Kick-off memo: training hexacopter for the rental fleet

A firm that rents aircraft to pilot schools wants an electric hexacopter for lessons and licence tests. Students land it hard, and vans carry it between schools every day. The firm will take 300 a year.

**Flight**
- The examiners' class is 1,650 mm from motor to opposite motor.
- 23 kg ready to fly with its battery, 33 kg at take-off with 10 kg of training ballast.
- Each rotor must reach 172 N, so that an instructor can stop a fast descent.
- Hovering at full weight should draw no more than 3,600 W.

**What it must accept**
- The fleet's 14-cell packs: 51.8 V, 22 Ah, 6 kg, 160 x 210 x 80 mm, with two heavy leads and their anti-spark plug.
- The fleet's steel ballast bars: two of 5 kg, each 40 x 200 x 80 mm.

**Handling**
- Stowed, it must stand in a circle of 1,250 mm and under a van shelf 750 mm high.
- One instructor stows it, readies it and changes the pack without tools. Nothing may come off that can be left in a field.
- A depot fitter must be able to change a broken blade, leg or lamp with hand tools.

**Environment**
- Outdoors, in drizzle and dust, from -10 to +40 °C. Protection IP43.

**Cost and shop**
- Factory cost of 4,500 euros, without pack and ballast.
- We are a light-metal shop with an assembly bench. We have no extraction for carbon dust, so carbon must arrive finished. Tooling has to pay for itself within two years at this volume.

Where two targets pull against each other, show me the numbers.

The designer's answer:

**What the brief means in newtons**

1. **Load cases.** At 33 kg each rotor hovers at 33 x 9.81 / 6 = 54 N. At 172 N each, all six give 1,032 N, or 3.2 g. Pack and ballast (16 kg) then press on their carrier with 16 x 9.81 x 3.2 = 500 N. These loads size the arms and the box.

**Propellers and motors**

2. **Propeller: 30 inch.** On a 1,650 mm hexagon, neighbouring rotors are 825 mm apart. The propellers span 770 mm, which leaves 55 mm between discs. A 32 inch one (813 mm) would leave 12 mm, too little for arms that flex. A 28 inch one needs about 7 % more induced power, and power is tight.

3. **Motor: direct drive, 100 rpm per volt.** On 51.8 V it could run at 5,180 rpm unloaded, and full thrust needs about 4,300. That takes 6.2 N m, the motor's peak. Hovering at 2,450 rpm takes 6.2 x (2,450 / 4,300)² = 2.0 N m, against 2.65 rated. The torque constant is 60 / (2π x 100) = 0.095 N m/A, so the peak needs 65 A, which the controller allows for 3 s. Stator and magnets are bought. Two 6901 bearings carry the shaft; the lower one takes 172 N of thrust and 40 N from the wave washer, together 212 N, well under a quarter of its static rating of about 1.5 kN.

4. **Blades fold on shoulder bolts.** With the arms folded, rigid ones would need a circle of at least 2 x √(500² + 385²) = 1,262 mm, and would cross their neighbours in it. At full speed I estimate a pull of 2.6 kN a blade. On the 6 mm bolt alone, the 10 mm nylon root would bear 43 MPa; a 15 mm aluminium bush brings that to 17 MPa.

**Getting 2.4 metres into a van**

5. **Arms fold sideways at mid-length.** Arms that come off would leave parts and open power plugs in the field. Arms folded upward would stand about 535 + 472 = 1,007 mm high, over the shelf limit. Folded downward they would fit, but their weight and every hard landing would then turn directly about the fold. A vertical pivot avoids that. Each arm swings 114 degrees into a clip on its neighbour, and the motors then lie within 1,105 mm.

6. **A tapered collar locks the fold.** Full thrust puts 172 x 0.41 = 70 N m on it. A lever latch would gain play with wear. Here each hinge half carries half of a 3.5 degree cone, and a collar on an M48 x 3 thread wedges both together. It has 5 mm of travel in reserve, which closes 0.6 mm on the diameter. Halves and collar are all A380, so temperature does not change the grip. An O-ring brakes the collar. The price is 6.5 turns an arm.

7. **Arm tubes, 40 mm outside with 1.5 mm walls.** The inner one is aluminium, which we can saw and drill. At the edge of its outer root clamp it bears 172 x 685 = 118 N m; over a section modulus of 1,683 mm³ that is 70 MPa. At the spot drilled in its top, 190 mm out, it is 65 MPa, which the notch can triple to 195; 6061-T6 yields at about 240. The outer one is carbon, to keep weight off the arm's end, and is bought drilled and notched.

**Hub: aluminium sheet, and what it weighs**

8. **Two plates, 48 mm apart, with split clamps between them.** Each tube is clamped at radii of 80 and 135 mm. The plates and the deck are 5052 sheet, 3, 2 and 1.5 mm thick. They weigh about 1.1 kg together; carbon of the same thickness would save about 0.45 kg, but would have to be bought cut. Cost decides for aluminium.

9. **Shell and canopy are moulded.** Thermoforming would not give the screw bosses. The nose has vents, with mesh behind them.

**Battery, ballast and landing gear**

10. **A drawer under the hub.** The pack lies in the middle, with a 41 mm seat for a ballast bar on each side. Two straps hold all three. Two thumb screws free the drawer, and it stops on two low screw heads after 80 mm. The load's centre is then still 54 mm behind the floor's front edge, so it does not tip by itself, and with the pack alone it takes 6 x 9.81 x 54 / 83 = 38 N on its front to tip it. With a stop at 120 mm, 6 x 9.81 x 14 / 123 = 7 N would do. Loose thumb screws could be left in a field, so each hangs by a thin shank in a sleeve pressed into the box's floor. Its 4.5 mm of thread drops into 5.5 mm of room, clear of the drawer, and would leave the sleeve's tapped lip only after nine more turns against its locking patch. The drawer is lifted over the heads to come out.

11. **Two 10 x 10 mm hangers carry the box.** At 250 N each, spread over the drawer's width, the middle sees 13.7 N m, or 82 MPa.

12. **Splayed legs on skids.** Legs and skids are 20 mm tube, held by bolts, clamps and tees, so one bent leg can be changed alone. The skids stand 578 mm apart.

**Power and signals**

13. **One plug isolates everything.** Six motors at peak take 6 x 65 = 390 A; the inlet is rated 400 A for 3 s. A distribution board feeds one plug an arm. Two power leads and a signal cable run inside each arm, with a coil that gives 85 mm of slack where folding takes 58. Each controller sits in a sealed aluminium box under its motor, which cools it.

**Making it at 300 a year**

- Hinge halves and collar: 1,800 of each a year, which favours die-casting, if the tools' cost bears it out. Threads, tube seats and the collar's cone are machined, so the castings need stock there and draft elsewhere.
- Pod clamp: sawn from an extrusion, so its section is constant, then bored.
- Controller box: milled. A casting would still need its seal rebate and cooling face machined.
- Blades, clips, lenses, braces and tees: moulded, with draft. Blades come in two hands, so that the rotors' torques cancel.
- Plates, box and hangers: laser-cut, and the box bent, with no dies or moulds.
- Plug bracket: printed in nylon powder, as only 300 are needed.
- Bought: carbon tubes, motor kits, bearings, avionics, plugs, mesh and fasteners.

**Assembly and service**

1. Fit spacers and distribution board to the bottom plate, then add the shell, leg sockets and lower clamps.
2. Insert the inner tubes, lay on the top plate with the upper clamps, and bolt through.
3. Add legs, braces, skids, hangers and box.
4. Bond and screw on the hinge bases. Bond and pin the outer tubes in their noses, thread on the collars and fit the pivots.
5. Screw each motor to its controller's lid, close the box with it and screw on the pod clamp. Feed the leads down the arm and clamp the pod on its tube.
6. Fit the avionics, and from below fill the bottom plate's bush round the antenna leads with silicone. Add canopy and propellers; the loaded drawer goes in last.

In the depot, a blade slides out once its bolt is drawn, and a lamp comes off with two screws and a plug.

**Check against the brief**

- Class, 1,650 mm: met.
- Ready to fly, 23 kg: missed. I estimate 25.2 kg, to be weighed. 2.2 kg must go, part by part, plus whatever the changes below add; carbon plates would give 0.45 kg of that, at a price, and the rest is still to be found.
- 10 kg of ballast within 33 kg: missed. The seats hold both bars, but only 7.8 kg may be flown, which means one 5 kg bar, off centre. That shifts the centre of mass by 5 x 102.5 / 30.2 = 17 mm, and its handling is to be flight-tested. At 23 kg ready to fly both could go, if the rental firm accepts the hovering power.
- 172 N a rotor: to be tested, on a part-used pack too, as 4,300 rpm takes 43 V before losses, and for 3 s at most. The aluminium tube stays under its yield, 195 MPa against 240; the hinge's neck is estimated at 76 MPa, and 87 at its skin, where the alloy yields at 160.
- 500 N on the drawer: hangers sufficient by calculation, 82 MPa against a yield of about 240; the slotted sheet and the braces' grip on the legs are to be tested.
- Hovering at 3,600 W: missed at 33 kg. I estimate 80 A x 51.8 V = 4.1 kW; since power goes with mass to the 1.5, the limit is reached at about 30 kg. Larger propellers don't fit: would the rental firm accept 4.1 kW, or a 30 kg limit with only one bar, for which 25.2 + 5 = 30.2 kg must first lose 0.2?
- Fleet pack and bars: met for fit, with seats of 161 x 211 mm, 86 mm high over the pack's foam pads, and 41 x 211 mm, 89 mm high.
- Stowed size: met, 1,105 mm across (limit 1,250) and 653 mm high (limit 750).
- No tools: met for the pack. For the arms to be tested, by one instructor alone, since a 3.5 degree cone can stick and the collar must come free by hand. No loose parts: met for folding and for the drawer's two thumb screws, which stay in their sleeves. Missed for the two straps: they are only threaded under the drawer's side walls, and must be fixed to its floor. Six collars at 6.5 turns are slow.
- Depot repairs: met for blade, leg and lamp, held by screws and bolts. A soldered lamp lead would need an iron too, so it ends in a small plug, and a 44 mm loop in it lets the lamp come out far enough to reach that.
- IP43: missed at the motors and, if its shell sits off centre, at the hub. The motors are open below, so a 1 mm wire can enter; board and windings rely on varnish. They need mesh finer than 1 mm, with as narrow a running gap at their spinning rings, and then tests for cooling and rubbing. The mesh's seat and its way round the three phase leads have to be worked out. The hub's vents, 3 mm wide, would let the wire in too, so mesh with 0.8 mm openings lies behind them. Beside the two 1.8 mm antenna leads, their 3.6 mm bush in the bottom plate would leave gaps of 3.6 / 3 = 1.2 mm, so silicone fills it. The widest gap left then is between plate and shell over the legs' cut-outs: 11 - 10.16 = 0.84 mm. The shell screws' play, (3.4 - 2.9) / 2 = 0.25 mm, can open it to 1.09 mm, so the plate's edge or those holes must be drawn closer. The hub's cooling through the mesh, and the hub in spray, are to be tested. The battery box is slotted, so the fleet's packs must keep water out themselves. If they can't, its slots must be closed and the packs' cooling tested. The pods' seals are to be tested.
- Hard landings and daily transport: to be tested.
- -10 to +40 °C, and dust in motors and collars: to be tested.
- Carbon arrives finished: met, as the tubes come drilled and notched.
- Tooling paid back within two years: not costed. The moulds for shell and canopy, at 300 pieces a year each, are the doubtful ones.
- 4,500 euros: not costed. Aluminium sheet, cast hinges and the extruded clamp serve it.

Other trade-offs: the pods have no fuses of their own and rely on current limits and the pack's fuse, and the main plug has only 10 A in hand at peak. Each arm needs a fuse on the distribution board, sized to pass 65 A for 3 s yet save its leads. It must stand 65² x 3 = 12,700 A²s without melting; its curve, its breaking capacity against the pack's short-circuit current and its place on the crowded board have to be worked out. The plug must be heat-tested over repeated peaks; a larger one would change the fleet's packs too.

**Open points**

- The model that follows still lacks the motors' mesh, the arms' fuses, the straps' fixing, the closer fit of plate and shell, and the cut in mass.
- Its release waits for them, for the tests and the weighing named above, for the costing of parts and tools, and for the rental firm's answers on hovering and on whether its packs keep water out.

design.py (build123d, millimetres) builds the pieces and their assembly, and ends with product, the parts list, where each made piece names the folder of its shop programs. Its other words: bodies: what moves as one, the first standing still; joins: how the copies of a body hold; joints: a tree, each at 0 in the pose drawn; stops: copies that meet at the end of a range; cables: drawn only; order: each copy with the way it comes from, and how far; show: about six seconds of the product at work; in_place: wound, tied or threaded where it sits; carries: the load of its use; yearly: how many are made in a year; spec: the ratings, loads, sizes and flows of such a product; drives: what moves each axis; tools: tool points with their payload; balances: it walks, flies, swims or balances. Part 1 of 4:

FILE: design.py
"""Educational hexacopter: 1,650 mm diagonal, six folding arms, 30 inch folding propellers. The nose points to -y."""

import functools
import math

from build123d import *


# Layout
ARMS = 6
ARM_Z = 535  # arm axes over the floor
FOLD_R = 415  # hub centre to the fold
ROTOR_R = 825
TUBE_D = 40
DRAFT = 1  # degrees, on mouldings
STRETCH = 0.97  # a rubber bore, as a share of its tube
CLEAR = {2.5: 2.9, 3: 3.4, 4: 4.5, 5: 5.5}  # clearance holes by thread
PITCH = {2.5: 0.45, 3: 0.5, 4: 0.7, 5: 0.8}

# Hub; heights count from the arm axes
HUB_PLAN = [(43, -173), (132, -121), (139, -66), (171, -29), (171, 29), (139, 66), (132, 121), (56, 165)]  # right half
HUB_CORNER = 4
SHELL_WALL = 2.5
SHELL_LEVELS = [(-38, 10), (-7, 3.7), (32, 3)]  # height, inset from the plan
SHELL_LIP = 19  # inset of the opening underneath
SHELL_PORT_R, SHELL_PORT_D = 167.8, 45  # face and bore of the arm ports
SHELL_BOSSES = [(x, y) for x in (-20, 20) for y in (-140, 136)]
SHELL_BOSS_D, SHELL_PILOT, SHELL_EAR = 7.5, 2.3, (60, 256)
VENTS, VENT_PITCH, VENT_W, VENT_Z = 6, 12, 3, (-28, -8)
VENT_CURB = (12.3, 70)  # inside, under the vents, where the wall would run out to an edge: its inset from the nose and its length
VENT_MESH = (70, 17.6, 0.6)  # glued inside, over the vents, down to the bottom plate's edge: length, width and thickness
LEG_NOTCH_D, LEG_NOTCH_Z = 44, -26.5  # any higher, and a 1 mm wire would pass between shell and plate
COLLAR_D, COLLAR_LIP, COLLAR_L = 52, 3.5, 8
CANOPY_WALL = 2
CANOPY_HEM, CANOPY_CHIN, CANOPY_CHIN_X = 27, 1, (47, 73)  # lower edge; the chin drops over the nose
CANOPY_ROWS = [  # y; heights of the crown, the groove, the ridge, the wing and the edge; the ridge's x
    (-185, 45, 45, 45, 45, 43, 106),
    (-150, 57, 52, 53, 49, 42, 104),
    (-110, 76, 61, 63, 50, 40, 101),
    (-60, 94, 72, 75, 51, 39, 96),
    (0, 102, 78, 81, 50, 38, 90),
    (60, 89, 73, 77, 48, 37, 84),
    (115, 64, 58, 62, 42, 37, 79),
    (180, 36, 36, 36, 36, 36, 74),
]
CANOPY_WING_X, CANOPY_EDGE_X, CANOPY_ROUND = 130, 185, 3.5
CANOPY_POSTS = [(s * x, y) for x, y in ((41, -147), (122, -64), (124, 68)) for s in (-1, 1)]
POST_L, WELL_D, SPRUE_RING = 15, 6.6, (5, 9, 0.6)
PLATE_T, PLATE_INSET, PLATE_GAP = (3, 2), (11, 7), 48  # bottom and top plate
PLATE_WELL_D, GROMMET_D = 124, 30
CLAMP_R, CLAMP_T, CLAMP_W, CLAMP_BOLT, CLAMP_SPLIT, CLAMP_EDGE = (80, 135), 10, 60, 25, 0.4, 0.5  # root clamps
SPACER_R, SPACER_D, SPACER_THREAD = 90, 7, 8
DECK_R, DECK_T, DECK_RISE, DECK_SLOT = 100, 1.5, 8, (60, 10, 52)
BOARD_T = 1.6
VOLTS, PEAK_AMPS = 51.8, 65  # 14 cells; what a motor takes at its peak torque
PDB_R, PDB_T, PDB_RISE, PDB_SCREW_R, PDB_SOCKET_R = 54, 2, 6, 47, 26  # distribution board
PDB_LEAD_Y, PDB_TAP = 8, (48, 2.3)  # where the main leads and the power module's are soldered
XT90, XT90_HEEL, XT90_PLUG, PLUG_GRIP = (26, 21, 10), 4, (10, 12), 0.04  # AMASS XT90: socket, its end behind the poles, plug in and out
XT90_POLES, LEAD_HOLES = 10.9, {"6 AWG": 7.2, "12 AWG": 3, "XT90": 3.8}
MAIN_LEAD_D, POD_LEAD_D, SIGNAL_LEAD_D = 7.5, 4, 3  # over the insulation: 6 AWG, 12 AWG and up to six cores of 26 AWG
PORT, PORT_PITCH, PORT_KEY, UNIT_PLUG_L = (4, 8, 4.5), 11, (2, 0.8), 9  # the units' keyed sockets
XT30, XT30_POLES, XT30_PLUG = (10.2, 5.2, 1.6), 5, (6, 8)  # AMASS XT30 for the raw battery tap, which fits no other socket: face and its two cut corners, plug in and out
DAMPER_T = 3
ANTENNA, ANTENNA_STUD, ANTENNA_HOLE = (10, 18, 7, 105), (6, 8), 6.4  # foot and whip, diameter and length; its threaded stud
ANTENNA_DOWN, ANTENNA_AFT = (-68, 123), (-42.5, 34)  # in the box's floor and in its back wall
AERIAL_D, AERIAL_HOLE, AERIAL_Y = 1.8, 6.5, (110, 123)  # the antennas' RG178 leads, and their bushes in the bottom plate and the hood

# Inner arm and fold; x counts from the fold
INNER_ROOT, INNER_WALL, INNER_HOLE = 73, 1.5, 3.2
INNER_MARK, INNER_SPOT = 190, (3, 0.3)  # a drilled spot on top of the tube, blind, so that no rain runs in: diameter and depth
PIVOT_Y, PIVOT_D, PIVOT_PLAY, KNUCKLE_D, KNUCKLE_H = -29, 9, 0.03, 17, 30
KNUCKLE_PLAY = 0.3  # over and under the knuckle, where its drafted window is narrowest; the cone centres it
KNUCKLE_SEAM, KNUCKLE_SEAM_Z = (1.2, 0.6), 5  # two grooves part the knuckle into three bands
PIVOT_FLANGE, PIVOT_BORE, PIVOT_WELL = (14, 1.5), 5.2, (13, 5)  # the nut lies in the well
GUSSET_Y, GUSSET_H, GUSSET_RIB, GUSSET_RIB_Z = -35, KNUCKLE_H - 0.6, 2.4, 6
WINDOW_LEAN = 5  # degrees, behind the knuckle's bosses, where the die's halves shut on each other
PLUG_X, PLUG_HOLE, PLUG_HEAD = -42, 8, (13, 1.2)
EAR_H, EAR_T, EAR_R, EAR_X, EAR_ROOT = 50, 4.5, 9.5, (-20, 12), 18.5
EAR_GATE_Y = -38.3  # a flat for the gate
EAR_SKIN, EAR_POCKETS = 2, [[(-16.5, 4), (9.5, 4), (6, 29), (-8.5, 29)], [(-17.5, -4), (-17.5, -31), (-11.5, -31), (-7, -20), (8.5, -20), (9.5, -4)]]
BASE_END, BASE_STOP, BASE_STOP_T, BASE_SLEEVE_D, BASE_SLEEVE_END = -71, -16, 2.5, 47, -22  # the stop is inside
BASE_SCREW_X, BASE_PAD, BASE_PAD_X = (-57, -26), 24.3, -67  # the screws' tips end within the tube's wall
SEAT_D, CABLE_BORE = 40.1, 34
CONE_X, CONE_D, CONE_SLOPE, CONE_BORE = (12, 36), 48.6, 3.5, 41.4  # diameter at the tip
SPLIT_SLOPE, CONE_GRIP, TAKE_UP = 2, 0.002, 5  # the collar can run 5 further, which closes 0.6 on the diameter
NOSE_STOP, NOSE_END, NOSE_PIN_X, NOSE_PIN, NOSE_PIN_HOLE = 39, 77, 45, (3, 5), 2.98  # under the collar
TUBE_PIN_HOLE, TUBE_EDGE = 3.6, 0.5  # the pins stand free in the tube's holes, which the joint's epoxy fills; the chamfer on its ends
NOSE_CONE_X, NOSE_BORE = (CONE_X[0] + 0.2, CONE_X[1] + 0.1), 36
NECK_Y, NECK_ROOT, NECK_FLARE = -9, 10, 9  # its inner side; the radii that blend it into the half cone, over and under it and outside
# The neck is solid: a rotor's full 70 N m gives 76 MPa in it (87 at the skin) with no help from the collar, and hovering 24, where the alloy yields at 160
LOCK_D, LOCK_PITCH, LOCK_TURNS, LOCK_THREAD = 48, 3, 6.5, (53, 76)  # M48 x 3
LOCK_X, LOCK_OUT_D, LOCK_TAPER, LOCK_END_D, LOCK_RIBS = (EAR_X[1] + TAKE_UP, 76), 56.5, 10, 51, 36
LOCK_RING, LOCK_GROOVE = (46, 1.5), (40.5, 2)  # an O-ring, squeezed by a fifth, brakes the shut collar: groove's diameter and cord, its place and width
LOCK_NECK = (5, 0.8)  # length of the plain ring at the collar's narrow end, and the step down to it
CLIP_Y, CLIP_T, CLIP_REACH, CLIP_EAR_R = 38, 12, 64, 7
CLIP_HOLE, CLIP_SINK = 4.2, 9  # the bolt's head lies flush
CLIP_WASHER = (4.3, 8, 3)  # bore, outside and thickness; it is of rubber, brakes the clip and presses it on the lower ear
CLIP_SEAT = (9.4, 2.3)  # the washer's seat, which leaves it room to bulge, and the height to which the upper ear squeezes it
CLIP_JAW_T, CLIP_MOUTH, CLIP_TIP, CLIP_TIP_Z, CLIP_RIB = 4.2, 34, 21, (19.8, 22.2), 2.5
CLIP_WAIST, CLIP_CELL = (17.5, 16, 46), (22.5, 8.1)  # the body's half height, and where that starts and ends; pitch of its lattice
# The clip is of acetal, which damp leaves stiff: a jaw gives 3 under 80 N, at 1.8 % strain. The arm comes out with about 60 N, and 34 with no friction at all, where 1 g pulls with 19
CLIP_SWING = 180  # until it lies along the inner arm
OUTER_WALL, OUTER_END = 1.5, 43  # the end counts from the rotor

# Pod; x counts from the rotor, heights from the arm axis
POD_L, POD_D, POD_SADDLE_W, POD_ROUND, POD_SLIT = 88, 47, 50, 1.5, 2
POD_HOLE = 38.4  # as extruded; it is bored to the tube's seat, and what is left at the outer end stops the tube
POD_SPOT, POD_SPOT_X = (3, 0.5), 35  # a drilled spot in each side: diameter and depth
POD_LUG, POD_RAIL = (16, -32), (54, 34, 3)  # lug: width, underside; rail: length, width, thickness
POD_PINCH_X, POD_PINCH_Z, POD_NOTCH = (-35, -9.5, 9.5, 35), -26.5, 9
POD_SCREWS, POD_FLUTE_D, POD_SEAT_Z = [(x, y) for x in (-24, 24) for y in (-21, 21)], 6.2, 13
POD_KEY_X, POD_KEY, POD_KEY_HOLE = (-9, 9), (4, 5, 2.5, 1.25), 3  # ISO 4028 set screws whose dogs stand in the tube: thread, length, dog
POD_CABLE_X, POD_CABLE_D, BUNG_H = 33, 16, 4
BOX_X, BOX_W, BOX_H, BOX_CORNER = (-83, 44), 54, 17.5, 4
BOX_NICK = (16, 12, 1.5, 1.2)  # in the lower edge over each pod screw and at the outer end: the cutter's slot, how far it bites and how high
BOX_WALL, BOX_FLOOR, BOX_INSIDE_R, BOX_TAIL_X = 2.5, 2.5, 4.5, -77
TAIL_X, TAIL_RISE = -45, 4  # the tail's underside is stepped up, so that the clip's jaw passes under it
SEAL_CORD, SEAL_REBATE = 1, (1.2, 0.8)  # the O-ring round the lid's spigot, squeezed by a fifth
LID_T, LID_SPIGOT, LID_FRAME, LID_PLAY, LID_THREAD = 3, 3, 6.5, 0.1, 7
LID_PAD, LID_PAD_X, LID_PAD_EDGE, LID_ROOM, LID_ROOM_X = (33, 46, 7.5), -64.5, 3, (23, 40, 7), -61.5  # the pad makes room for the capacitors
ESC_X, ESC_W, ESC_RISE, ESC_BOSS_D = (-73.5, 40), 46, 4.2, 6
ESC_NOTCH = (7, 9)  # for the pod screws
BENCH_X, BENCH_SLOT = -12, (8, 31)  # the floor is raised under the bridge, but for a slot under the phase leads' joints
GAP_PAD, PAD_GAP = (16, 32, 1.5), 1.2  # squeezed by a fifth
ESC_POWER, ESC_SIGNAL_X, ESC_LAMP_X = (33.5, 4.5), 29, 38  # where the leads are soldered
PHASE_X, PHASE_EXIT_X, PHASE_Y, PHASE_HOLE = -34.5, 33.5, (-11.8, 0, 11.8), 6.5  # the leads run the length of the box, so that the lid lifts off
ESC_SCREWS = [(x, y) for x in (PHASE_X, 33) for y in (-19.5, 19.5)]
LAMP_D, LAMP_H, LAMP_WALL, LAMP_FLANGE, LAMP_EYE = 41, 12, 2, 3.6, (32, 18)
LAMP_TAB, LAMP_RIBS, LAMP_BOARD_D = (24, 36, 11), (-20, 10, 75, 105, 170, 200, 230, 310), 42.4
LAMP_SCREWS, LAMP_THREAD = [(-17.5, 17), (17.5, 17)], 6
LAMP_PORT, LAMP_PORT_Z, LAMP_PLUG = (4.8, 6, 7), -8, (5, 2)  # socket on the lamp board's inner face: thickness, width and depth; height of its mouth; plug in and out
LAMP_SLACK = (3, 7, 2)  # pitch, radius and height of the loop in the lamp's lead, which lets the lamp come out to be unplugged

# Motor: 36 slots, 40 poles; heights count from the lid
MOTOR_D, MOTOR_H, RING_Z, RING_WALL, RING_EDGE = 104, 37, 9, 2, 0.4
BELL_RIM, BELL_SPIGOT, BELL_HUB_D, BELL_SKIN, BELL_SPOKES, BELL_SPOKE_W = 3, 3, 42, 2, 6, 3
FOOT_D, FOOT_H, FOOT_PCD, FOOT_FLARE = 53, 6, 40, 4  # bolt circle
STATOR_D, STATOR_BORE, STATOR_Z, STATOR_H, STATOR_SHOULDER = 94, 64, 12, 16, 67
SLOTS, POLES, YOKE, TOOTH_W, SHOE, COIL = 36, 40, 3.5, 3.4, (6.4, 1.5), (5.8, 2)
AIR_GAP, MAGNET_W, MAGNET_H = 0.5, 6.2, 18
CARRIER_POCKET = (30, 58, 9)  # inner and outer diameter, floor
BEARING, LOWER_BEARING_Z = (12, 24, 6), 7  # 6901
BEARING_RACE, BEARING_SHOULDER, BEARING_BOND = 15.8, 21, 0.03  # the lower seat's gap for retaining compound
WAVE_WASHER = (20.4, 23.6, 0.3, 1.4)  # bore, outside, sheet and working height; it lifts the upper outer ring with 40 N
SHAFT_HEAD, SHAFT_THREAD, SPIGOT = (16, 2), 10, (10, 3)
SHAFT_SHORT, THRUST_WASHER = 0.5, (5.3, 15, 2)  # the screw clamps both inner rings and their spacer
PROP_PCD = 31  # 4 x M3 round a 10 mm spigot

# Propeller, 30 x 11 inch: about 55 N at 2,450 rpm and 175 N at 4,300; heights count from the bell
BLADE_PIVOT, PROP_R = 37, 385
PEDESTAL_H, PEDESTAL_D, PEDESTAL_BOSS_D, BAR_T, BAR_W, BAR_END_D = 10, 30, 10, 5, 14, 20
BLOCK_L, BLOCK_SCREW, BLOCK_THREAD, TOP_T, TOP_MIDDLE_D = 38, 14, 8, 4, 20
HUB_BORE, SPIGOT_DEPTH = 6, 6
ROOT_D, ROOT_T, ROOT_L, BOLT_D, BOLT_L, BOLT_HOLE = 35, 10, 44, 6, 20, 6.1
ROOT_FACE_D, ROOT_RIM_T, ROOT_FLAT, ROOT_END = 25, 6.4, 24, (-10, 14, 2.6)  # the eye's face and rim; the tail's even length, and its sides and thickness where it runs out
ROOT_GATE_X = -17.2  # a flat for the gate
# At 4,300 rpm a blade pulls 2.6 kN: with its thrust that is 46 MPa in the eye and 43 in the neck, where the damp nylon breaks at 100
BUSH_D, BUSH_COLLAR = 15, (27, 1.2)  # moulded into the eye; its collar keys it, and parts the nylon into two even walls
FRICTION_WASHER = (6.4, 18, 1.6)
BLADE_ROWS = [  # radius, leading edge, trailing edge, thickness, degrees of pitch, camber
    (46, 15, -14.5, 2.8, 0, 0),
    (60, 19, -19.5, 3.8, 2, 0.4),
    (76, 24, -29, 4.4, 6, 1.8),
    (94, 26, -36, 4.5, 9, 3.2),
    (114, 26, -37, 4.5, 11, 4),
    (138, 26, -33, 4.5, 11.5, 4.1),
    (166, 26, -29, 4.5, 11.5, 3.9),
    (198, 26, -25, 4.5, 11, 3.6),
    (232, 26, -20, 4.5, 10.3, 3.2),
    (268, 26, -16, 4.4, 9.4, 2.9),
    (306, 26, -11, 4.1, 8.3, 2.6),
    (345, 26, -7, 3.4, 7.4, 2.2),
    (PROP_R, 26, -2, 2.2, 6.6, 1.7),
]
BLADE_CREST = 0.4  # of the chord
BLADE_AXIS, BLADE_CONING, BLADE_EDGE, BLADE_RAKE = 10, 0.5, 1.1, 7  # pitch axis, degrees of rise, trailing edge, rake of the tip
BLADE_SWING = (108, 101)  # back and forward, until it meets the hub
BLADE_HOLE, CW_TURN = 6.1, 3

# Landing gear; s counts up the leg from the skid's axis
SKID_X, SKID_Z, SKID_L, LEG_Y, SPLAY = 289, 15, 500, 68, 20
LEG_D, LEG_WALL, LEG_L, LEG_BOLT_S, LEG_BOLT_HOLE = 20, 1.5, 500, 492, 4.2
SOCKET_D, SOCKET_HEAD_D, SOCKET_L, SOCKET_THREAD = 26, 36, 34, 7
SOCKET_SCREWS = [(-9, 0), (6, -10), (6, 10)]
TEE_D, TEE_W, TEE_H, TEE_SCREW, TEE_EAR, TEE_SPLIT = 25, 36, 38, 16.5, (11, 4.5), 0.3
SKID_BOLT_Y, SKID_BOLT_HOLE, SKID_BOLT_SEAT = 9, 3.2, 12.6
BRACE_S, BRACE_RING_H, BRACE_W, BRACE_H, BRACE_RIB = (141, 327), 26, 11, 18, 2
M4_WASHER = (4.3, 9, 0.8)  # ISO 7089
BRACE_SCREW_Y, BRACE_SLIT, BRACE_BAYS = 48.5, (2.6, 30), 4
CAP_L, CAP_END, CAP_STEPS = 62, 7, [(0, 25), (21, 27), (23, 29), (36, 30), (50, 30)]  # along, diameter
BRACKET_S, BRACKET_H, BRACKET_OUT, BRACKET_UP, BRACKET_Y, BRACKET_WALL = 439, 46, 23, 5, (-20, 22), 2.5
MAIN_PLUG, MAIN_POLES, MAIN_SOCKET_Y = (15, 36), 18, (-22, 30)  # face, pitch of the contacts, ends of the socket
MAIN_PLUG_L = (10, 18)

# Battery and ballast box
CASE_W, CASE_L, CASE_TOP, CASE_H, CASE_T, CASE_FLANGE = 256, 268, 396, 92, 1.5, 16
CASE_SLOT_W, CASE_ROWS = 11, (22, 46, 70)  # rows count up from the floor
DECK_SLOTS = (27.5, 82, 7, 3, 62)  # pitch across and along, columns, rows, length
FRONT_SLOTS, SIDE_SLOTS = (85, 3, 64), (114, 2, 86)  # pitch, columns, length
TAB_SLOT, TAB_SLOT_Z = (28, 2), 86  # at the top of the front wall
CASE_SCREW_X, LEDGE_L = 137, 260
DOOR_W, DOOR_SCREWS, CLINCH_HOLE = 252, [(-55, -124), (55, -124)], 5.4  # the front wall is a drawer's
CAPTIVE_HOLE = 6.4  # in the box's floor, for the sleeves that keep the drawer's screws
TRAY_W, TRAY_H, TRAY_SIDE_Y, TRAY_BACK_H = 249, 40, (-100, 96), 30  # the drawer's side and back walls
SEAT_PLAY, DIVIDER, STOPS, STOP_H, LANCE_GAP = 0.5, (90, 25), [(-102, 24), (0, 70), (102, 24)], 18, 2  # flaps bent up from its floor
LEAD_NOTCH, LEAD_NOTCH_X = (24, 12, 5), 70  # for the pack's leads, in the front wall's upper edge and the hood's front edge
SILL, SILL_Y = (15, 8), -100  # a bar under the floor's front, screwed to the hood at both ends
CATCH_X, CATCH_HEAD, CATCH_SLOT, DRAWER_OUT = 68.75, (8, 1.5), 9, 80  # two screw heads stop the drawer before it can tip; it is lifted over them
GRIP_W, GRIP_R = 84, 4  # a hand hole behind the front wall, reached from below
HANGER_H, HANGER_W, HANGER_T, HANGER_R, HANGER_TOP = 10, 10, 8, 4, 9  # bar, and the tabs at its ends
PACK_LEAD, TRIM_WALL, TRIM_LIP, TRIM_T = (62, 4.5, 73), 2, 1.5, 1.2
PACK, PACK_PAD, PAD_Y = (160, 210, 80), (150, 30, 3), (-88, 0, 88)  # 14S 22 Ah
STRAP_W, STRAP_T, STRAP_Y = 20, 1.5, 60
BALLAST_KG = 5  # a steel bar 40 x 200 x 80 in the seat on each side of the pack, under the same straps

# Worked out
ARM_ANGLES = [360 / ARMS * k for k in range(ARMS)]
PLATE_Z = (-PLATE_GAP / 2 - PLATE_T[0], PLATE_GAP / 2)  # undersides
PLATE_TOP = PLATE_Z[1] + PLATE_T[1]
DECK_Z = PLATE_TOP + DECK_RISE
PDB_Z = -PLATE_GAP / 2 + PDB_RISE
INNER_L = FOLD_R + BASE_STOP - INNER_ROOT
OUTER_L = ROTOR_R + OUTER_END - FOLD_R - NOSE_STOP
NOSE_THREAD_X = LOCK_THREAD[0] - TAKE_UP
WINDOW_BACK = -KNUCKLE_D / 2 - 0.7
SLEEVE_L = EAR_H - PIVOT_WELL[1]
RING_H = MOTOR_H - BELL_RIM - RING_Z
BOX_Z = POD_D / 2
LID_Z = BOX_Z + BOX_H
ESC_Z = BOX_Z + BOX_FLOOR + ESC_RISE
BENCH_H = BOX_FLOOR + ESC_RISE - PAD_GAP
MOTOR_Z = LID_Z + LID_T
CARRIER_H = STATOR_Z + STATOR_H
UPPER_BEARING_Z = CARRIER_H - BEARING[2]
PROP_Z = MOTOR_Z + MOTOR_H
BAR_TOP = PEDESTAL_H + BAR_T
BLADE_Z = BAR_TOP + FRICTION_WASHER[2] + ROOT_T / 2
BLOCK_TOP = BAR_TOP + ROOT_T + 2 * FRICTION_WASHER[2]
SOCKET_S = (ARM_Z + PLATE_Z[0] - SKID_Z) / math.cos(math.radians(SPLAY))  # where the leg's axis meets the bottom plate
SOCKET_X = SKID_X - SOCKET_S * math.sin(math.radians(SPLAY))
SOCKET_RISE = SOCKET_S - LEG_D / 2 - LEG_L  # from the leg's end to the plate
CASE_Z = CASE_TOP - CASE_H  # top of the floor
HANGER_Z = CASE_Z - CASE_T - HANGER_H
PACK_Z = CASE_T + PACK_PAD[2]
SEAT_X, SEAT_Y = PACK[0] / 2 + SEAT_PLAY, PACK[1] / 2 + SEAT_PLAY
DOOR_Y = CASE_L / 2 + CASE_T  # inner face of the front and the back wall
UP = (Align.CENTER, Align.CENTER, Align.MIN)
DOWN = (Align.CENTER, Align.CENTER, Align.MAX)
SIDES = (-1, 1)


def tan(degrees):
    return math.tan(math.radians(degrees))


def polar(radius, degrees, aside=0):
    """The point at that radius and angle, moved aside to the left."""
    c, s = math.cos(math.radians(degrees)), math.sin(math.radians(degrees))
    return radius * c - aside * s, radius * s + aside * c


CLAMP_BOLTS = [polar(r, a, s * CLAMP_BOLT) for a in ARM_ANGLES for r in CLAMP_R for s in SIDES]
ROOT_SCREWS, CLAMP_SCREWS = ([polar(r, a) for a in ARM_ANGLES] for r in CLAMP_R)
SPACERS = [polar(SPACER_R, a + 30) for a in ARM_ANGLES]
PDB_SCREWS = [polar(PDB_SCREW_R, a + 30) for a in ARM_ANGLES[::2]]
SOCKET_HOLES = [(s * (SOCKET_X + x), t * LEG_Y + y) for s in SIDES for t in SIDES for x, y in SOCKET_SCREWS]
FOOT_SCREWS = [polar(FOOT_PCD / 2, 45 + 90 * k) for k in range(4)]
PROP_SCREWS = [polar(PROP_PCD / 2, 45 + 90 * k) for k in range(4)]


def outline(points, plane=Plane.XY, corner=0):
    """A closed outline on that plane."""
    with BuildSketch(plane) as shape:
        with BuildLine():
            Polyline(*points, close=True)
        make_face()
        if corner:
            fillet(shape.vertices(), corner)
    return shape.sketch


def half_section(points):
    """The outline (radius, height) of a piece that is round about z."""
    return outline(points, Plane.XZ)


def hub_plan(inset, z=0):
    """The hub's sixteen sides, each moved in by inset."""
    ring = [Vector(x, y) for x, y in HUB_PLAN] + [Vector(-x, y) for x, y in reversed(HUB_PLAN)]
    inward = [Vector(0, 0, 1).cross(b - a).normalized() for a, b in zip(ring, ring[1:] + ring[:1])]
    corners = [p + (m + n) * (inset / (1 + m.dot(n))) for p, m, n in zip(ring, inward[-1:] + inward, inward)]
    return outline(corners, Plane.XY.offset(z), HUB_CORNER)


# Hub


@functools.cache
def canopy_roof(drop):
    """All that lies under the canopy's crown, grooves, ridges and wings, lowered by drop."""
    with BuildPart() as roof:
        for y, crown, groove, ridge, wing, edge, x in CANOPY_ROWS:
            half = [(0.36 * x, 0.25 * groove + 0.75 * crown), (0.73 * x, groove), (x, ridge), ((x + CANOPY_WING_X) / 2 - 2, 0.42 * ridge + 0.58 * wing), (CANOPY_WING_X, wing), (CANOPY_EDGE_X, edge)]
            crest = [(-u, z - drop) for u, z in reversed(half)] + [(0, crown - drop)] + [(u, z - drop) for u, z in half]
            with BuildSketch(Plane.XZ.offset(-y)):
                with BuildLine():
                    add(Edge.make_spline([Vector(p) for p in crest], parameters=[-185, -132, -110, -90, -66, -32, 0, 32, 66, 90, 110, 132, 185]))
                    Polyline(crest[-1], (CANOPY_EDGE_X, -10), (-CANOPY_EDGE_X, -10), crest[0])
                make_face()
        loft()
    return roof.part


def roof_edges(body):
    return body.faces().sort_by(SortBy.AREA).filter_by(lambda f: f.center().Z > CANOPY_HEM)[-1].edges()


@functools.cache
def canopy_body(inset):
    """The canopy's outer body, or with an inset the room in it."""
    height = 110
    with BuildPart() as body:
        loft([hub_plan(inset, CANOPY_CHIN), hub_plan(inset + height * tan(DRAFT), CANOPY_CHIN + height)], ruled=True)
        add(canopy_roof(1.15 * inset), mode=Mode.INTERSECT)
        fillet(roof_edges(body), CANOPY_ROUND - inset)
    return body.part


@functools.cache
def canopy_room():
    """The room in the canopy, less the screw bosses, which blend into its roof."""
    with BuildPart() as room:
        add(canopy_body(CANOPY_WALL))
        with Locations([(x, y, PLATE_TOP + POST_L) for x, y in CANOPY_POSTS]):
            Cone(WELL_D / 2 + 1.5, WELL_D / 2 + 1.9, 20, align=UP, mode=Mode.SUBTRACT)
        fillet(roof_edges(room).filter_by(lambda e: min(math.dist(post, tuple(e.center())[:2]) for post in CANOPY_POSTS) < WELL_D), CANOPY_WALL / 2)
    return room.part


def canopy_wells():
    """Screw wells, and the ring round the sprue on the crown."""
    inner, outer, depth = SPRUE_RING
    crown = max(row[1] for row in CANOPY_ROWS)
    with BuildPart() as wells:
        with Locations([(x, y, PLATE_TOP + POST_L + CANOPY_WALL) for x, y in CANOPY_POSTS]):
            Cone(WELL_D / 2, WELL_D / 2 + 0.4, 20, align=UP)
            Cylinder(CLEAR[3] / 2, CANOPY_WALL, align=DOWN)
        revolve(half_section([(inner / 2, crown + 1), (inner / 2 + 0.4, crown - depth), (outer / 2 - 0.4, crown - depth), (outer / 2, crown + 1)]), Axis.Z)
    return wells.part


def canopy_hem():
    """What is cut from the skirt, leaving the chin."""
    near, far = CANOPY_CHIN_X
    with BuildPart() as hem:
        Box(400, 400, CANOPY_HEM, align=UP)
        extrude(outline([(-near + 1, 0), (near - 1, 0), (far, CANOPY_HEM), (-far, CANOPY_HEM)], Plane.XZ), amount=200, dir=(0, -1, 0), mode=Mode.SUBTRACT)
    return hem.part


def make_canopy():
    with BuildPart() as canopy:
        add(canopy_body(0))
        add(canopy_room(), mode=Mode.SUBTRACT)
        add(canopy_wells(), mode=Mode.SUBTRACT)
        add(canopy_hem(), mode=Mode.SUBTRACT)
    return canopy.part


def arm_plane(angle, radius):
    return Plane(Vector(polar(radius, angle)), x_dir=(0, 0, 1), z_dir=Vector(polar(1, angle)))


def port_seats(wall):
    """The upper wall, carried on downward round each port as a flat seat for its collar."""
    (low, _), (crease, waist), (rim, top) = SHELL_LEVELS
    with BuildPart() as rounds:
        with Locations([arm_plane(a, SHELL_PORT_R + 4) for a in ARM_ANGLES]):
            Cylinder(COLLAR_D / 2 + 0.5 - wall, 20, align=DOWN)
    with BuildPart() as seats:
        loft([hub_plan(waist + wall + (waist - top) * (crease - low) / (rim - crease), low), hub_plan(waist + wall, crease)], ruled=True)
        add(rounds.part, mode=Mode.INTERSECT)
    return seats.part


@functools.cache
def shell_body():
    with BuildPart() as body:
        loft([hub_plan(inset, z) for z, inset in SHELL_LEVELS], ruled=True)
        add(port_seats(0))
    return body.part


def vent_curb():
    """A low step along the foot of the nose's wall, blended into the floor."""
    (inset, length), nose, floor = VENT_CURB, HUB_PLAN[0][1], SHELL_LEVELS[0][0] + SHELL_WALL
    top, foot = (nose + inset, VENT_Z[0]), (nose + inset + (VENT_Z[0] - floor) * tan(DRAFT), floor)
    with BuildPart() as curb:
        with BuildSketch(Plane.YZ) as section:
            Polygon((nose, floor - 1), (foot[0] + SHELL_WALL, floor - 1), (foot[0] + SHELL_WALL, floor), foot, top, (nose, VENT_Z[0]), align=None)
            fillet(section.vertices().sort_by_distance(foot)[0], SHELL_WALL / 2)
        extrude(amount=length, both=True)
        with BuildSketch(Plane.XY.offset(floor)):
            with Locations((0, nose)):
                Rectangle(length, 4 * inset)
        extrude(amount=2 * (VENT_Z[0] - floor), taper=DRAFT, mode=Mode.INTERSECT)  # draft on its ends
    return curb.part


@functools.cache
def shell_room():
    (low, inset), (crease, waist), (rim, top) = SHELL_LEVELS
    floor = (low + SHELL_WALL, inset - (inset - waist) * SHELL_WALL / (crease - low))
    with BuildPart() as room:
        loft([hub_plan(i + SHELL_WALL, z) for z, i in (floor, (crease, waist), (rim, top))], ruled=True)
        fillet(room.faces().sort_by(Axis.Z)[0].edges(), SHELL_WALL / 2)
        add(vent_curb(), mode=Mode.SUBTRACT)
        add(port_seats(SHELL_WALL))
        with BuildSketch(Plane.XY.offset(low)):
            add(hub_plan(SHELL_LIP))
            with Locations([(0, s * SHELL_EAR[1]) for s in SIDES]):
                Rectangle(*SHELL_EAR, mode=Mode.SUBTRACT)  # ears for the screw bosses
        extrude(amount=SHELL_WALL)
        with Locations([(x, y, PLATE_Z[0]) for x, y in SHELL_BOSSES]):
            Cone(SHELL_BOSS_D / 2 + 0.2, SHELL_BOSS_D / 2, PLATE_Z[0] - floor[0], align=DOWN, mode=Mode.SUBTRACT)
            Cone(SHELL_PILOT / 2 - 0.05, SHELL_PILOT / 2 + 0.05, PLATE_Z[0] - floor[0], align=DOWN)
    return room.part


def shell_vents():
    """Slots in the nose, open from below."""
    low, nose = SHELL_LEVELS[0][0], HUB_PLAN[0][1]
    with BuildPart() as vents:
        with BuildSketch(Plane.XY.offset(VENT_Z[1])):
            with Locations((0, nose + 5)), GridLocations(VENT_PITCH, 0, VENTS, 1):
                Rectangle(VENT_W, 10.6)
        extrude(amount=low - VENT_Z[1], taper=-DRAFT)
    return vents.part


def shell_notches():
    """For the leg sockets."""
    with BuildPart() as notches:
        with Locations((0, 0, LEG_NOTCH_Z)), GridLocations(2 * SOCKET_X + 4, 2 * LEG_Y, 2, 2):
            Cone(LEG_NOTCH_D / 2 + 1, LEG_NOTCH_D / 2, LEG_NOTCH_Z - SHELL_LEVELS[0][0], align=DOWN)
    return notches.part


def shell_blank():
    """As moulded, before the ports are drilled."""
    with BuildPart() as blank:
        add(shell_body())
        add(shell_room(), mode=Mode.SUBTRACT)
        add([shell_vents(), shell_notches()], mode=Mode.SUBTRACT)
    return blank.part


def make_hub_shell():
    with BuildPart() as shell:
        add(shell_blank())
        with Locations([arm_plane(a, SHELL_PORT_R + 1) for a in ARM_ANGLES]):
            Hole(SHELL_PORT_D / 2, COLLAR_L)
    return shell.part


def make_arm_collar():
    bore, neck = STRETCH * TUBE_D / 2, SHELL_PORT_D / 2
    with BuildPart() as collar:
        revolve(half_section([(bore, -COLLAR_L), (neck - 0.5, -COLLAR_L), (neck, 1 - COLLAR_L), (neck + 0.2, 0), (COLLAR_D / 2, 0), (COLLAR_D / 2, COLLAR_LIP), (bore + 0.5, COLLAR_LIP), (bore, COLLAR_LIP - 0.5)]), Axis.Z)
        fillet(collar.edges().group_by(Axis.Z)[-1].sort_by(SortBy.RADIUS)[-1], COLLAR_LIP - 1)
    return collar.part


def hub_plate_sketch(inset):
    with BuildSketch() as plate:
        add(hub_plan(inset))
        with Locations(CLAMP_BOLTS):
            Circle(CLEAR[4] / 2, mode=Mode.SUBTRACT)
        with Locations(SPACERS + ROOT_SCREWS + CLAMP_SCREWS):
            Circle(CLEAR[3] / 2, mode=Mode.SUBTRACT)
    return plate.sketch


def make_bottom_plate():
    with BuildPart() as plate:
        with BuildSketch():
            add(hub_plate_sketch(PLATE_INSET[0]))
            Circle(GROMMET_D / 2, mode=Mode.SUBTRACT)
            with Locations((0, AERIAL_Y[0])):
                Circle(AERIAL_HOLE / 2, mode=Mode.SUBTRACT)
            with Locations(SOCKET_HOLES):
                Circle(CLEAR[4] / 2, mode=Mode.SUBTRACT)
            with Locations(SHELL_BOSSES + PDB_SCREWS):
                Circle(CLEAR[3] / 2, mode=Mode.SUBTRACT)
        extrude(amount=PLATE_T[0])
    return plate.part


def make_top_plate():
    with BuildPart() as plate:
        with BuildSketch():
            add(hub_plate_sketch(PLATE_INSET[1]))
            Circle(PLATE_WELL_D / 2, mode=Mode.SUBTRACT)
            with Locations(CANOPY_POSTS):
                Circle(CLEAR[3] / 2, mode=Mode.SUBTRACT)
        extrude(amount=PLATE_T[1])
    return plate.part


def clamp_plan():
    height = PLATE_GAP / 2 - CLAMP_SPLIT
    with BuildSketch() as plan:
        with Locations((0, CLAMP_SPLIT + height / 2)):
            RectangleRounded(CLAMP_W, height, 1)
        Circle(TUBE_D / 2, mode=Mode.SUBTRACT)
    return plan.sketch


def make_root_clamp():
    """Half of a split clamp; the tube runs along z."""
    with BuildPart() as clamp:
        extrude(clamp_plan(), amount=CLAMP_T / 2, both=True)
        with Locations([Plane((0, 0, s * CLAMP_T / 2), z_dir=(0, 0, s)) for s in SIDES]):
            Cone(TUBE_D / 2, TUBE_D / 2 + CLAMP_EDGE, CLAMP_EDGE, align=DOWN, mode=Mode.SUBTRACT)  # lead-in
        with Locations(Plane.XZ):
            Hole(3 / 2)  # for the screw that holds it on its plate; at the inner clamps the tips stop and clock the tube
            with GridLocations(2 * CLAMP_BOLT, 0, 2, 1):
                Hole(CLEAR[4] / 2)
    return clamp.part


def make_hub_spacer():
    with BuildPart() as spacer:
        Cylinder(SPACER_D / 2, PLATE_GAP, align=UP)
        chamfer(spacer.edges().filter_by(GeomType.CIRCLE), 0.4)
        with Locations(Plane.XY.offset(PLATE_GAP), Plane((0, 0, 0), z_dir=(0, 0, -1))):
            add(tapped(3, SPACER_THREAD), mode=Mode.SUBTRACT)
    return spacer.part


def make_deck():
    length, width, x = DECK_SLOT
    with BuildPart() as deck:
        with BuildSketch() as plan:
            RegularPolygon(DECK_R, ARMS, rotation=30)
            fillet(plan.vertices(), 8)
            with Locations(SPACERS):
                Circle(CLEAR[3] / 2, mode=Mode.SUBTRACT)
            with GridLocations(2 * x, 0, 2, 1):
                SlotOverall(length, width, rotation=90, mode=Mode.SUBTRACT)  # cable ways
        extrude(amount=DECK_T)
    return deck.part


def make_distribution_board():
    with BuildPart() as board:
        with BuildSketch():
            Circle(PDB_R)
            with Locations(PDB_SCREWS):
                Circle(3.2 / 2, mode=Mode.SUBTRACT)
            with GridLocations(0, 2 * PDB_LEAD_Y, 1, 2):
                Circle(LEAD_HOLES["6 AWG"] / 2, mode=Mode.SUBTRACT)
            with PolarLocations(PDB_SOCKET_R, ARMS), GridLocations(0, XT90_POLES, 1, 2):
                Circle(LEAD_HOLES["XT90"] / 2, mode=Mode.SUBTRACT)
        extrude(amount=PDB_T)
    return board.part


# Arm and fold


def drilled_spot(d, depth):
    """A shallow blind hole down from z = 0, with the drill's point."""
    with BuildPart() as spot:
        revolve(half_section([(0, 0), (d / 2, 0), (d / 2, -depth), (0, -depth - d / 2 / tan(59))]), Axis.Z)
    return spot.part


def make_inner_tube():
    with BuildPart() as tube:
        with BuildSketch(Plane.YZ):
            Circle(TUBE_D / 2)
            Circle(TUBE_D / 2 - INNER_WALL, mode=Mode.SUBTRACT)
        extrude(amount=INNER_L)
        with Locations(inner_tube_holes()):
            Hole(INNER_HOLE / 2, 2 * INNER_WALL)
        with BuildSketch():  # this slot runs onto the lower root screw's tip
            SlotCenterToCenter(2 * (CLAMP_R[0] - INNER_ROOT), INNER_HOLE)
        extrude(amount=-TUBE_D, mode=Mode.SUBTRACT)
        with Locations((INNER_MARK - INNER_ROOT, 0, TUBE_D / 2)):
            add(drilled_spot(*INNER_SPOT), mode=Mode.SUBTRACT)
    return tube.part


def inner_tube_holes():
    """Eight for the tips of the hinge base's screws, and one for that of the upper root screw."""
    return [Pos(FOLD_R - INNER_ROOT, 0, 0) * place for place in base_screw_places(TUBE_D / 2, 0)] + [Pos(CLAMP_R[0] - INNER_ROOT, 0, TUBE_D / 2)]


def base_screw_places(radius, draft):
    return [Rot(angle, 0, 0) * Pos(x, 0, radius + (x - BASE_PAD_X) * tan(draft)) for angle in (0, 90, 180, 270) for x in BASE_SCREW_X]


def cone_r(x):
    """Radius of the locking cone, of which base and nose each carry one half."""
    return CONE_D / 2 + (CONE_X[1] - x) * tan(CONE_SLOPE)


def split_y(x):
    """The plane between the half cones, which is the fold's open stop."""
    return (x - sum(CONE_X) / 2) * tan(SPLIT_SLOPE)


def draft_wedge(half, reach, widen):
    """A slab along y, half high each way at x = 0, that widens or narrows with the draft toward both ends."""
    end = half + widen * reach * tan(DRAFT)
    with BuildPart() as wedge:
        extrude(outline([(-reach, -end), (0, -half), (reach, -end), (reach, end), (0, half), (-reach, end)], Plane.XZ), amount=60, both=True)
    return wedge.part


def base_window():
    """The gap for the nose's knuckle; behind the bosses it narrows to the gusset's wall."""
    back, half, wide = WINDOW_BACK, KNUCKLE_H / 2 + KNUCKLE_PLAY, GUSSET_H / 2 - WINDOW_BACK * tan(WINDOW_LEAN)
    with BuildPart() as ramps:
        extrude(outline([(back, GUSSET_H / 2), (0, wide), (back, wide)], Plane.XZ), amount=45, dir=(0, -1, 0))
        mirror(about=Plane.XY)
        with Locations((0, PIVOT_Y)):
            Hole(KNUCKLE_D / 2)
    with BuildPart() as window:
        extrude(outline([(x, s * (half + (x - back) * tan(DRAFT))) for x, s in ((back, -1), (CONE_X[0], -1), (CONE_X[0], 1), (back, 1))], Plane.XZ), amount=45, dir=(0, -1, 0))
        add(ramps.part, mode=Mode.SUBTRACT)
    return window.part


def base_bore():
    start = BASE_STOP + BASE_STOP_T
    with BuildPart() as bore:
        revolve(outline([(BASE_STOP, 0), (BASE_STOP, CABLE_BORE / 2), (start, CABLE_BORE / 2 + 0.1), (start, CONE_BORE / 2 + 0.2), (CONE_X[1], CONE_BORE / 2 + 0.7), (CONE_X[1], 0)]), Axis.X)
    return bore.part


def base_seat(bottom, mouth):
    with BuildPart() as seat:
        revolve(outline([(BASE_END, 0), (BASE_END, mouth / 2 + 0.8), (BASE_END + 0.8, mouth / 2), (BASE_STOP, bottom / 2), (BASE_STOP, 0)]), Axis.X)
    return seat.part


def base_sleeve():
    sleeve = BASE_SLEEVE_D / 2
    with BuildPart() as turned:
        revolve(outline([(BASE_END, 0), (BASE_END, sleeve), (BASE_SLEEVE_END, sleeve + 0.5), (BASE_STOP + BASE_STOP_T, cone_r(0) - 0.3), (0, cone_r(0)), (CONE_X[1], cone_r(CONE_X[1])), (CONE_X[1], 0)]), Axis.X)
    return turned.part


def ear_pockets():
    """Hollows in the ears' outer faces, down to a skin and the sleeve."""
    with BuildPart() as pockets:
        for plan in EAR_POCKETS:
            extrude(outline(plan, Plane.XY.offset(EAR_H / 2 - EAR_T + EAR_SKIN), 1.5), amount=EAR_T, dir=(0, 0, 1))
        mirror(about=Plane.XY)
        add(base_sleeve(), mode=Mode.SUBTRACT)
    return pockets.part


def pivot_hole(mouth, waist):
    reach = EAR_H / 2 + 1
    with BuildPart() as hole:
        revolve(half_section([(0, -reach), (mouth / 2, -reach), (waist / 2, 0), (mouth / 2, reach), (0, reach)]), Axis.Z)
    return Pos(0, PIVOT_Y) * hole.part


def base_pivot(mouth, waist):
    """The pivot's hole with its nut's well."""
    well, depth = PIVOT_WELL
    with BuildPart() as holes:
        add(pivot_hole(mouth, waist))
        with Locations((0, PIVOT_Y, depth - EAR_H / 2)):
            Cone(well / 2 + 0.3, well / 2, depth + 1, align=DOWN)
    return holes.part


@functools.cache
def hinge_base_body():
    """The fixed half of the fold before its seat and holes: sleeve, ears and half cone."""
    stop, (back, front) = CLIP_Y - CLIP_T / 2, EAR_X
    with BuildPart() as ears:
        with BuildSketch():
            Polygon((back, -8), (back, GUSSET_Y), (0, PIVOT_Y - EAR_R + 0.2), (EAR_R, PIVOT_Y), (front, -8), (front, 8), (CLIP_EAR_R, CLIP_Y), (-CLIP_EAR_R, CLIP_Y), (back, 8), align=None)
            with Locations((0, PIVOT_Y)):
                Circle(EAR_R)
            with Locations((0, CLIP_Y)):
                Circle(CLIP_EAR_R)
            split(bisect_by=Plane.XZ.offset(-EAR_GATE_Y), keep=Keep.BOTTOM)
        extrude(amount=EAR_H / 2, both=True)
        add(draft_wedge(EAR_H / 2 - EAR_T, -back + 1, 1) - Rot(90, 0, 0) * draft_wedge(EAR_ROOT, -back + 1, -1), mode=Mode.SUBTRACT)
        with Locations((0, PIVOT_Y)):
            Cylinder(KNUCKLE_D / 2, EAR_H)
        extrude(outline([(-1.2, PIVOT_Y), (1.2, PIVOT_Y), (1.2, stop - 1), (0, stop - 0.5), (-1.2, stop - 1)]), amount=EAR_H / 2, both=True)  # web
        add(draft_wedge(EAR_H / 2, -back + 1, -1), mode=Mode.INTERSECT)
        add(ear_pockets(), mode=Mode.SUBTRACT)
    with BuildPart() as body:
        add(base_sleeve())
        for x in (BASE_PAD_X, BASE_STOP):  # flat pads for the screws
            grow = (x - BASE_PAD_X) * tan(0.6 * DRAFT)
            with BuildSketch(Plane.YZ.offset(x)):
                Rectangle(2 * (BASE_PAD + grow), 7 + 4 * grow)
                Rectangle(11 + 4 * grow, 2 * (BASE_PAD + grow))
        loft(ruled=True)
        add(ears.part)
        with BuildPart() as rib:  # stops the clip at both ends of its swing
            extrude(outline([(-12, 20), (11, 20), (11, stop - 0.1), (0, stop), (-12, stop - 0.1)]), amount=1.5, both=True)
            add(draft_wedge(1.5, 13, -1), mode=Mode.INTERSECT)
        with BuildSketch(Plane.YZ.offset(WINDOW_BACK)):  # gusset: a wall behind the knuckle, and two ribs
            with Locations((GUSSET_Y, 0)):
                Rectangle(-GUSSET_Y - 19, GUSSET_H, align=(Align.MIN, Align.CENTER))
        extrude(amount=-GUSSET_RIB)
        with BuildSketch(Plane.YZ.offset(WINDOW_BACK - GUSSET_RIB)):
            with Locations([(GUSSET_Y, s * GUSSET_RIB_Z) for s in SIDES]):
                Rectangle(-GUSSET_Y - 20, GUSSET_RIB, align=(Align.MIN, Align.CENTER))
        extrude(amount=back - WINDOW_BACK + GUSSET_RIB, taper=DRAFT)
        extrude(outline([(front, -40), (front, split_y(front)), (CONE_X[1], split_y(CONE_X[1])), (CONE_X[1], -40)]), amount=EAR_H, both=True, mode=Mode.SUBTRACT)
        add(base_window(), mode=Mode.SUBTRACT)
        add(base_bore(), mode=Mode.SUBTRACT)
    return body.part


def make_hinge_base():
    with BuildPart() as base:
        add(hinge_base_body())
        add(base_seat(SEAT_D, SEAT_D), mode=Mode.SUBTRACT)
        add(base_pivot(PIVOT_D, PIVOT_D), mode=Mode.SUBTRACT)
        with Locations((0, CLIP_Y, EAR_H / 2)):
            CounterSinkHole(CLIP_HOLE / 2, CLIP_SINK / 2, EAR_H / 2, 90)
            Hole(4 / 2)
        with Locations(base_screw_places(TUBE_D / 2 + 2, 0)):
            Hole(3 / 2, 4)
        with Locations([Rot(a, 0, 0) * Pos(PLUG_X, 0, TUBE_D / 2 + 2) for a in (0, 180)]):
            Hole(PLUG_HOLE / 2, 4)
    return base.part


def nose_seat(bottom, mouth):
    with BuildPart() as seat:
        revolve(outline([(NOSE_STOP, 0), (NOSE_STOP, bottom / 2), (NOSE_END - 0.8, mouth / 2), (NOSE_END, mouth / 2 + 0.8), (NOSE_END, 0)]), Axis.X)
    return seat.part


def nose_bore():
    """The cable way through the half cone; it runs on past the neck, and hollows that to the same round."""
    tip, back, bore = NOSE_CONE_X[1], -KNUCKLE_D, NOSE_BORE / 2
    with BuildPart() as way:
        revolve(outline([(back, 0), (back, bore + (tip - back) * tan(DRAFT)), (tip, bore), (tip, 0)]), Axis.X)
    return way.part

def nose_neck():
    """From the knuckle to the half cone, out of which its outer side flares."""
    start = NOSE_CONE_X[0]
    foot = Vector(start + 1, cone_r(start) - 0.15)
    brim = foot + Vector(-NECK_FLARE, NECK_FLARE)
    with BuildPart() as flare:
        with BuildSketch():
            with BuildLine():
                RadiusArc(foot, brim, NECK_FLARE)
                Polyline(brim, (-KNUCKLE_D, brim.Y), (-KNUCKLE_D, 0), (foot.X, 0), foot)
            make_face()
        revolve(axis=Axis.X)
    with BuildPart() as neck:
        with BuildSketch():
            Polygon((-4, PIVOT_Y + 6), (5, PIVOT_Y - 5), (start + 0.8, PIVOT_Y + 2), (start + 0.8, NECK_Y), (start - 3, NECK_Y), align=None)
        extrude(amount=KNUCKLE_H / 2, both=True, taper=DRAFT)
        add(flare.part, mode=Mode.INTERSECT)
    return neck.part


def knuckle_seams(radius):
    """V grooves round the knuckle's outer half."""
    wide, deep = KNUCKLE_SEAM
    with BuildPart() as seams:
        for side in SIDES:
            z = side * KNUCKLE_SEAM_Z
            revolve(outline([(deep - radius, z), (-radius - deep, z - wide), (-radius - deep, z + wide)], Plane.XZ), Axis.Z, 135)
    return Pos(0, PIVOT_Y) * seams.part


@functools.cache
def hinge_nose_body():
    """The folding half before its seat and holes: knuckle, neck, half cone and the lock's thread."""
    start, tip = NOSE_CONE_X
    knuckle, half, root = KNUCKLE_D / 2 - 0.3, KNUCKLE_H / 2, start + NECK_ROOT
    with BuildPart() as body:
        revolve(outline([(start, 0), (start, cone_r(start)), (tip, cone_r(tip)), (tip + 2, LOCK_D / 2), (NOSE_END - 1.5, LOCK_D / 2), (NOSE_END, LOCK_D / 2 - 1.5), (NOSE_END, 0),
                         (NOSE_STOP, 0), (NOSE_STOP, CABLE_BORE / 2), (tip, CABLE_BORE / 2 + 0.1), (tip, 0)]), Axis.X)
        extrude(outline([(start, split_y(start)), (tip, split_y(tip)), (tip, 40), (start, 40)]), amount=EAR_H, both=True, mode=Mode.SUBTRACT)
        with BuildSketch(Plane.XZ):  # the half cone's end is set back over and under the neck, and blends into it
            with Locations([(root, s * (half + EAR_H / 2)) for s in SIDES]):
                RectangleRounded(EAR_H, EAR_H, NECK_ROOT, align=(Align.MAX, Align.CENTER))
        extrude(amount=EAR_H, both=True, mode=Mode.SUBTRACT)
        with BuildSketch():
            with Locations((0, PIVOT_Y)):
                Circle(knuckle)
        extrude(amount=half, both=True, taper=DRAFT)
        add(nose_neck())
        add(nose_bore(), mode=Mode.SUBTRACT)
        add(knuckle_seams(knuckle), mode=Mode.SUBTRACT)
    return body.part


def make_hinge_nose():
    with BuildPart() as nose:
        add(hinge_nose_body())
        add(nose_seat(SEAT_D, SEAT_D), mode=Mode.SUBTRACT)
        with BuildSketch():
            with Locations((LOCK_GROOVE[0], LOCK_RING[0] / 2)):
                Rectangle(LOCK_GROOVE[1], LOCK_RING[1], align=(Align.CENTER, Align.MIN))
        revolve(axis=Axis.X, mode=Mode.SUBTRACT)
        with Locations((0, PIVOT_Y)):
            Hole(PIVOT_D / 2)
        with Locations((NOSE_PIN_X, 0)):
            Hole(NOSE_PIN_HOLE / 2)
    return nose.part


def lock_collar_body():
    (start, end), (neck, step) = LOCK_X, LOCK_NECK
    waist, ring = LOCK_OUT_D / 2 - (end - LOCK_TAPER - start) * tan(DRAFT), LOCK_END_D / 2 + neck * tan(DRAFT)
    with BuildPart() as body:
        revolve(half_section([(0, start), (LOCK_OUT_D / 2, start), (waist, end - LOCK_TAPER), (ring + step, end - neck), (ring, end - neck), (LOCK_END_D / 2, end), (0, end)]), Axis.Z)
        with Locations((0, 0, start + 4)), PolarLocations(LOCK_OUT_D / 2 + 0.2, LOCK_RIBS):
            Cone(0.8, 2.1, end - neck - start - 4, align=UP, mode=Mode.SUBTRACT)  # grip flutes
    return body.part


def lock_cone():
    """The collar's bore from its mouth to its thread."""
    start, tip = LOCK_X[0], CONE_X[1] + 1
    return [(cone_r(start) + 0.5, start), (cone_r(start + 1) - CONE_GRIP, start + 1), (cone_r(tip) - CONE_GRIP, tip), (cone_r(tip) - CONE_GRIP, LOCK_THREAD[0])]


def make_lock_collar():
    (start, end), r = LOCK_X, LOCK_D / 2
    with BuildPart() as collar:
        add(lock_collar_body())
        revolve(half_section([(0, start), *lock_cone(), (r, LOCK_THREAD[0]), (r, end), (0, end)]), Axis.Z, mode=Mode.SUBTRACT)
    return collar.part


def sleeve_outside():
    r, tip = (PIVOT_D - PIVOT_PLAY) / 2, -SLEEVE_L
    return [(r - 0.3, tip), (r, tip + 0.3), (r, 0), (PIVOT_FLANGE[0] / 2, 0)]


def make_pivot_sleeve():
    (flange, lip), profile = PIVOT_FLANGE, sleeve_outside()
    with BuildPart() as sleeve:
        revolve(half_section([*profile, (flange / 2, lip), (PIVOT_BORE / 2, lip), (PIVOT_BORE / 2, profile[0][1])]), Axis.Z)
    return sleeve.part


def make_arm_clip():
    """The fork that holds the neighbour's folded arm. Its pin runs along y."""
    ear, inner, (waist, start, end) = EAR_H / 2 - EAR_T, TUBE_D / 2, CLIP_WAIST
    half, outer, mouth, tip = ear - 0.2, inner + CLIP_JAW_T, CLIP_MOUTH / 2, CLIP_REACH + CLIP_TIP
    barb, (along, across) = CLIP_REACH + math.sqrt(inner**2 - mouth**2), CLIP_CELL
    throat, first = (barb, mouth + CLIP_JAW_T), CLIP_T / 2 - 0.8
    with BuildPart() as clip:
        with BuildSketch():
            with BuildLine():
                Polyline((barb, mouth), *[(tip, z) for z in CLIP_TIP_Z], throat)
                ThreePointArc(throat, (CLIP_REACH, outer), (end, waist))
                Polyline((end, waist), (start, waist), (CLIP_T / 2, half), (0, half), (0, 0))
                mirror(about=Plane.XZ)
                ThreePointArc((barb, mouth), (CLIP_REACH - inner, 0), (barb, -mouth))
            make_face()
        extrude(amount=CLIP_T / 2, both=True, taper=DRAFT)
        with Locations(Plane.XZ.offset(-half)):
            Cylinder(CLIP_T / 2, half + ear, align=UP)  # the barrel stands on the lower ear
        with BuildPart(mode=Mode.SUBTRACT):
            with BuildSketch(Plane.XY.offset(CLIP_RIB / 2)) as lattice:  # pockets: four rows of two, up to the jaws' ring
                with Locations((first + along - CLIP_RIB / 2, 0)), GridLocations(along, across, 2, 4):
                    Rectangle(along - CLIP_RIB, across - CLIP_RIB)
                for side in SIDES:  # the outer rows widen toward the barrel, as the body does
                    add(outline([(x, side * y) for x, y in ((first, 1.5 * across), (start, 2 * across - CLIP_RIB / 2), (first, half - CLIP_RIB))][::side]))
                with Locations((CLIP_REACH, 0)):
                    Circle(outer - 1, mode=Mode.SUBTRACT)
                fillet(lattice.vertices(), 1)
            extrude(amount=CLIP_T / 2, dir=(0, 0, 1), taper=-DRAFT)
            mirror(about=Plane.XY)
        with Locations(Plane((0, ear, 0), z_dir=(0, 1, 0))):
            CounterBoreHole(CLIP_HOLE / 2, CLIP_SEAT[0] / 2, CLIP_SEAT[1])
    return clip.part


def make_outer_tube():
    with BuildPart() as tube:
        with BuildSketch(Plane.YZ):
            Circle(TUBE_D / 2)
            Circle(TUBE_D / 2 - OUTER_WALL, mode=Mode.SUBTRACT)
        extrude(amount=OUTER_L)
        chamfer(tube.edges().filter_by(GeomType.CIRCLE).group_by(SortBy.RADIUS)[-1], TUBE_EDGE)
        with Locations((NOSE_PIN_X - NOSE_STOP, 0)):
            Hole(TUBE_PIN_HOLE / 2)
        with Locations(Plane.XZ), Locations([(OUTER_L - OUTER_END + x, 0) for x in POD_KEY_X]):
            Hole(POD_KEY_HOLE / 2)
        with BuildSketch():  # notch for the pod's leads
            with Locations((OUTER_L, 0)):
                SlotCenterToCenter(2 * (OUTER_END - POD_CABLE_X), POD_CABLE_D)
        extrude(amount=TUBE_D, mode=Mode.SUBTRACT)
    return tube.part


# Pod


def pod_profile():
    """The clamp's extruded section: saddle, bore, pinch lug and foot rails."""
    (lug, low), (_, rail, thick) = POD_LUG, POD_RAIL
    with BuildSketch() as profile:
        with Locations((0, POD_D / 2)):
            RectangleRounded(POD_SADDLE_W, POD_D / 2 - POD_SEAT_Z + 0.5, POD_ROUND, align=(Align.CENTER, Align.MAX))
        Circle(POD_D / 2)
        Rectangle(lug, -low, align=(Align.CENTER, Align.MAX))
        with Locations((0, low + thick / 2)):
            RectangleRounded(rail, thick, 1)
        Circle(POD_HOLE / 2, mode=Mode.SUBTRACT)
    return profile.sketch


def pod_rail_cuts():
    """Where the foot rails are milled away: at both ends, and for the pinch screws."""
    length, rail, _ = POD_RAIL
    with BuildSketch() as cuts:
        for side in SIDES:
            y = side * (POD_LUG[0] + rail) / 2
            with Locations([(x, y) for x in POD_PINCH_X[1:3]]):
                RectangleRounded(POD_NOTCH, rail, 2.1)
            with Locations([(s * (length + POD_L) / 2, y) for s in SIDES]):
                RectangleRounded(POD_L, rail, 2.1)
    return cuts.sketch
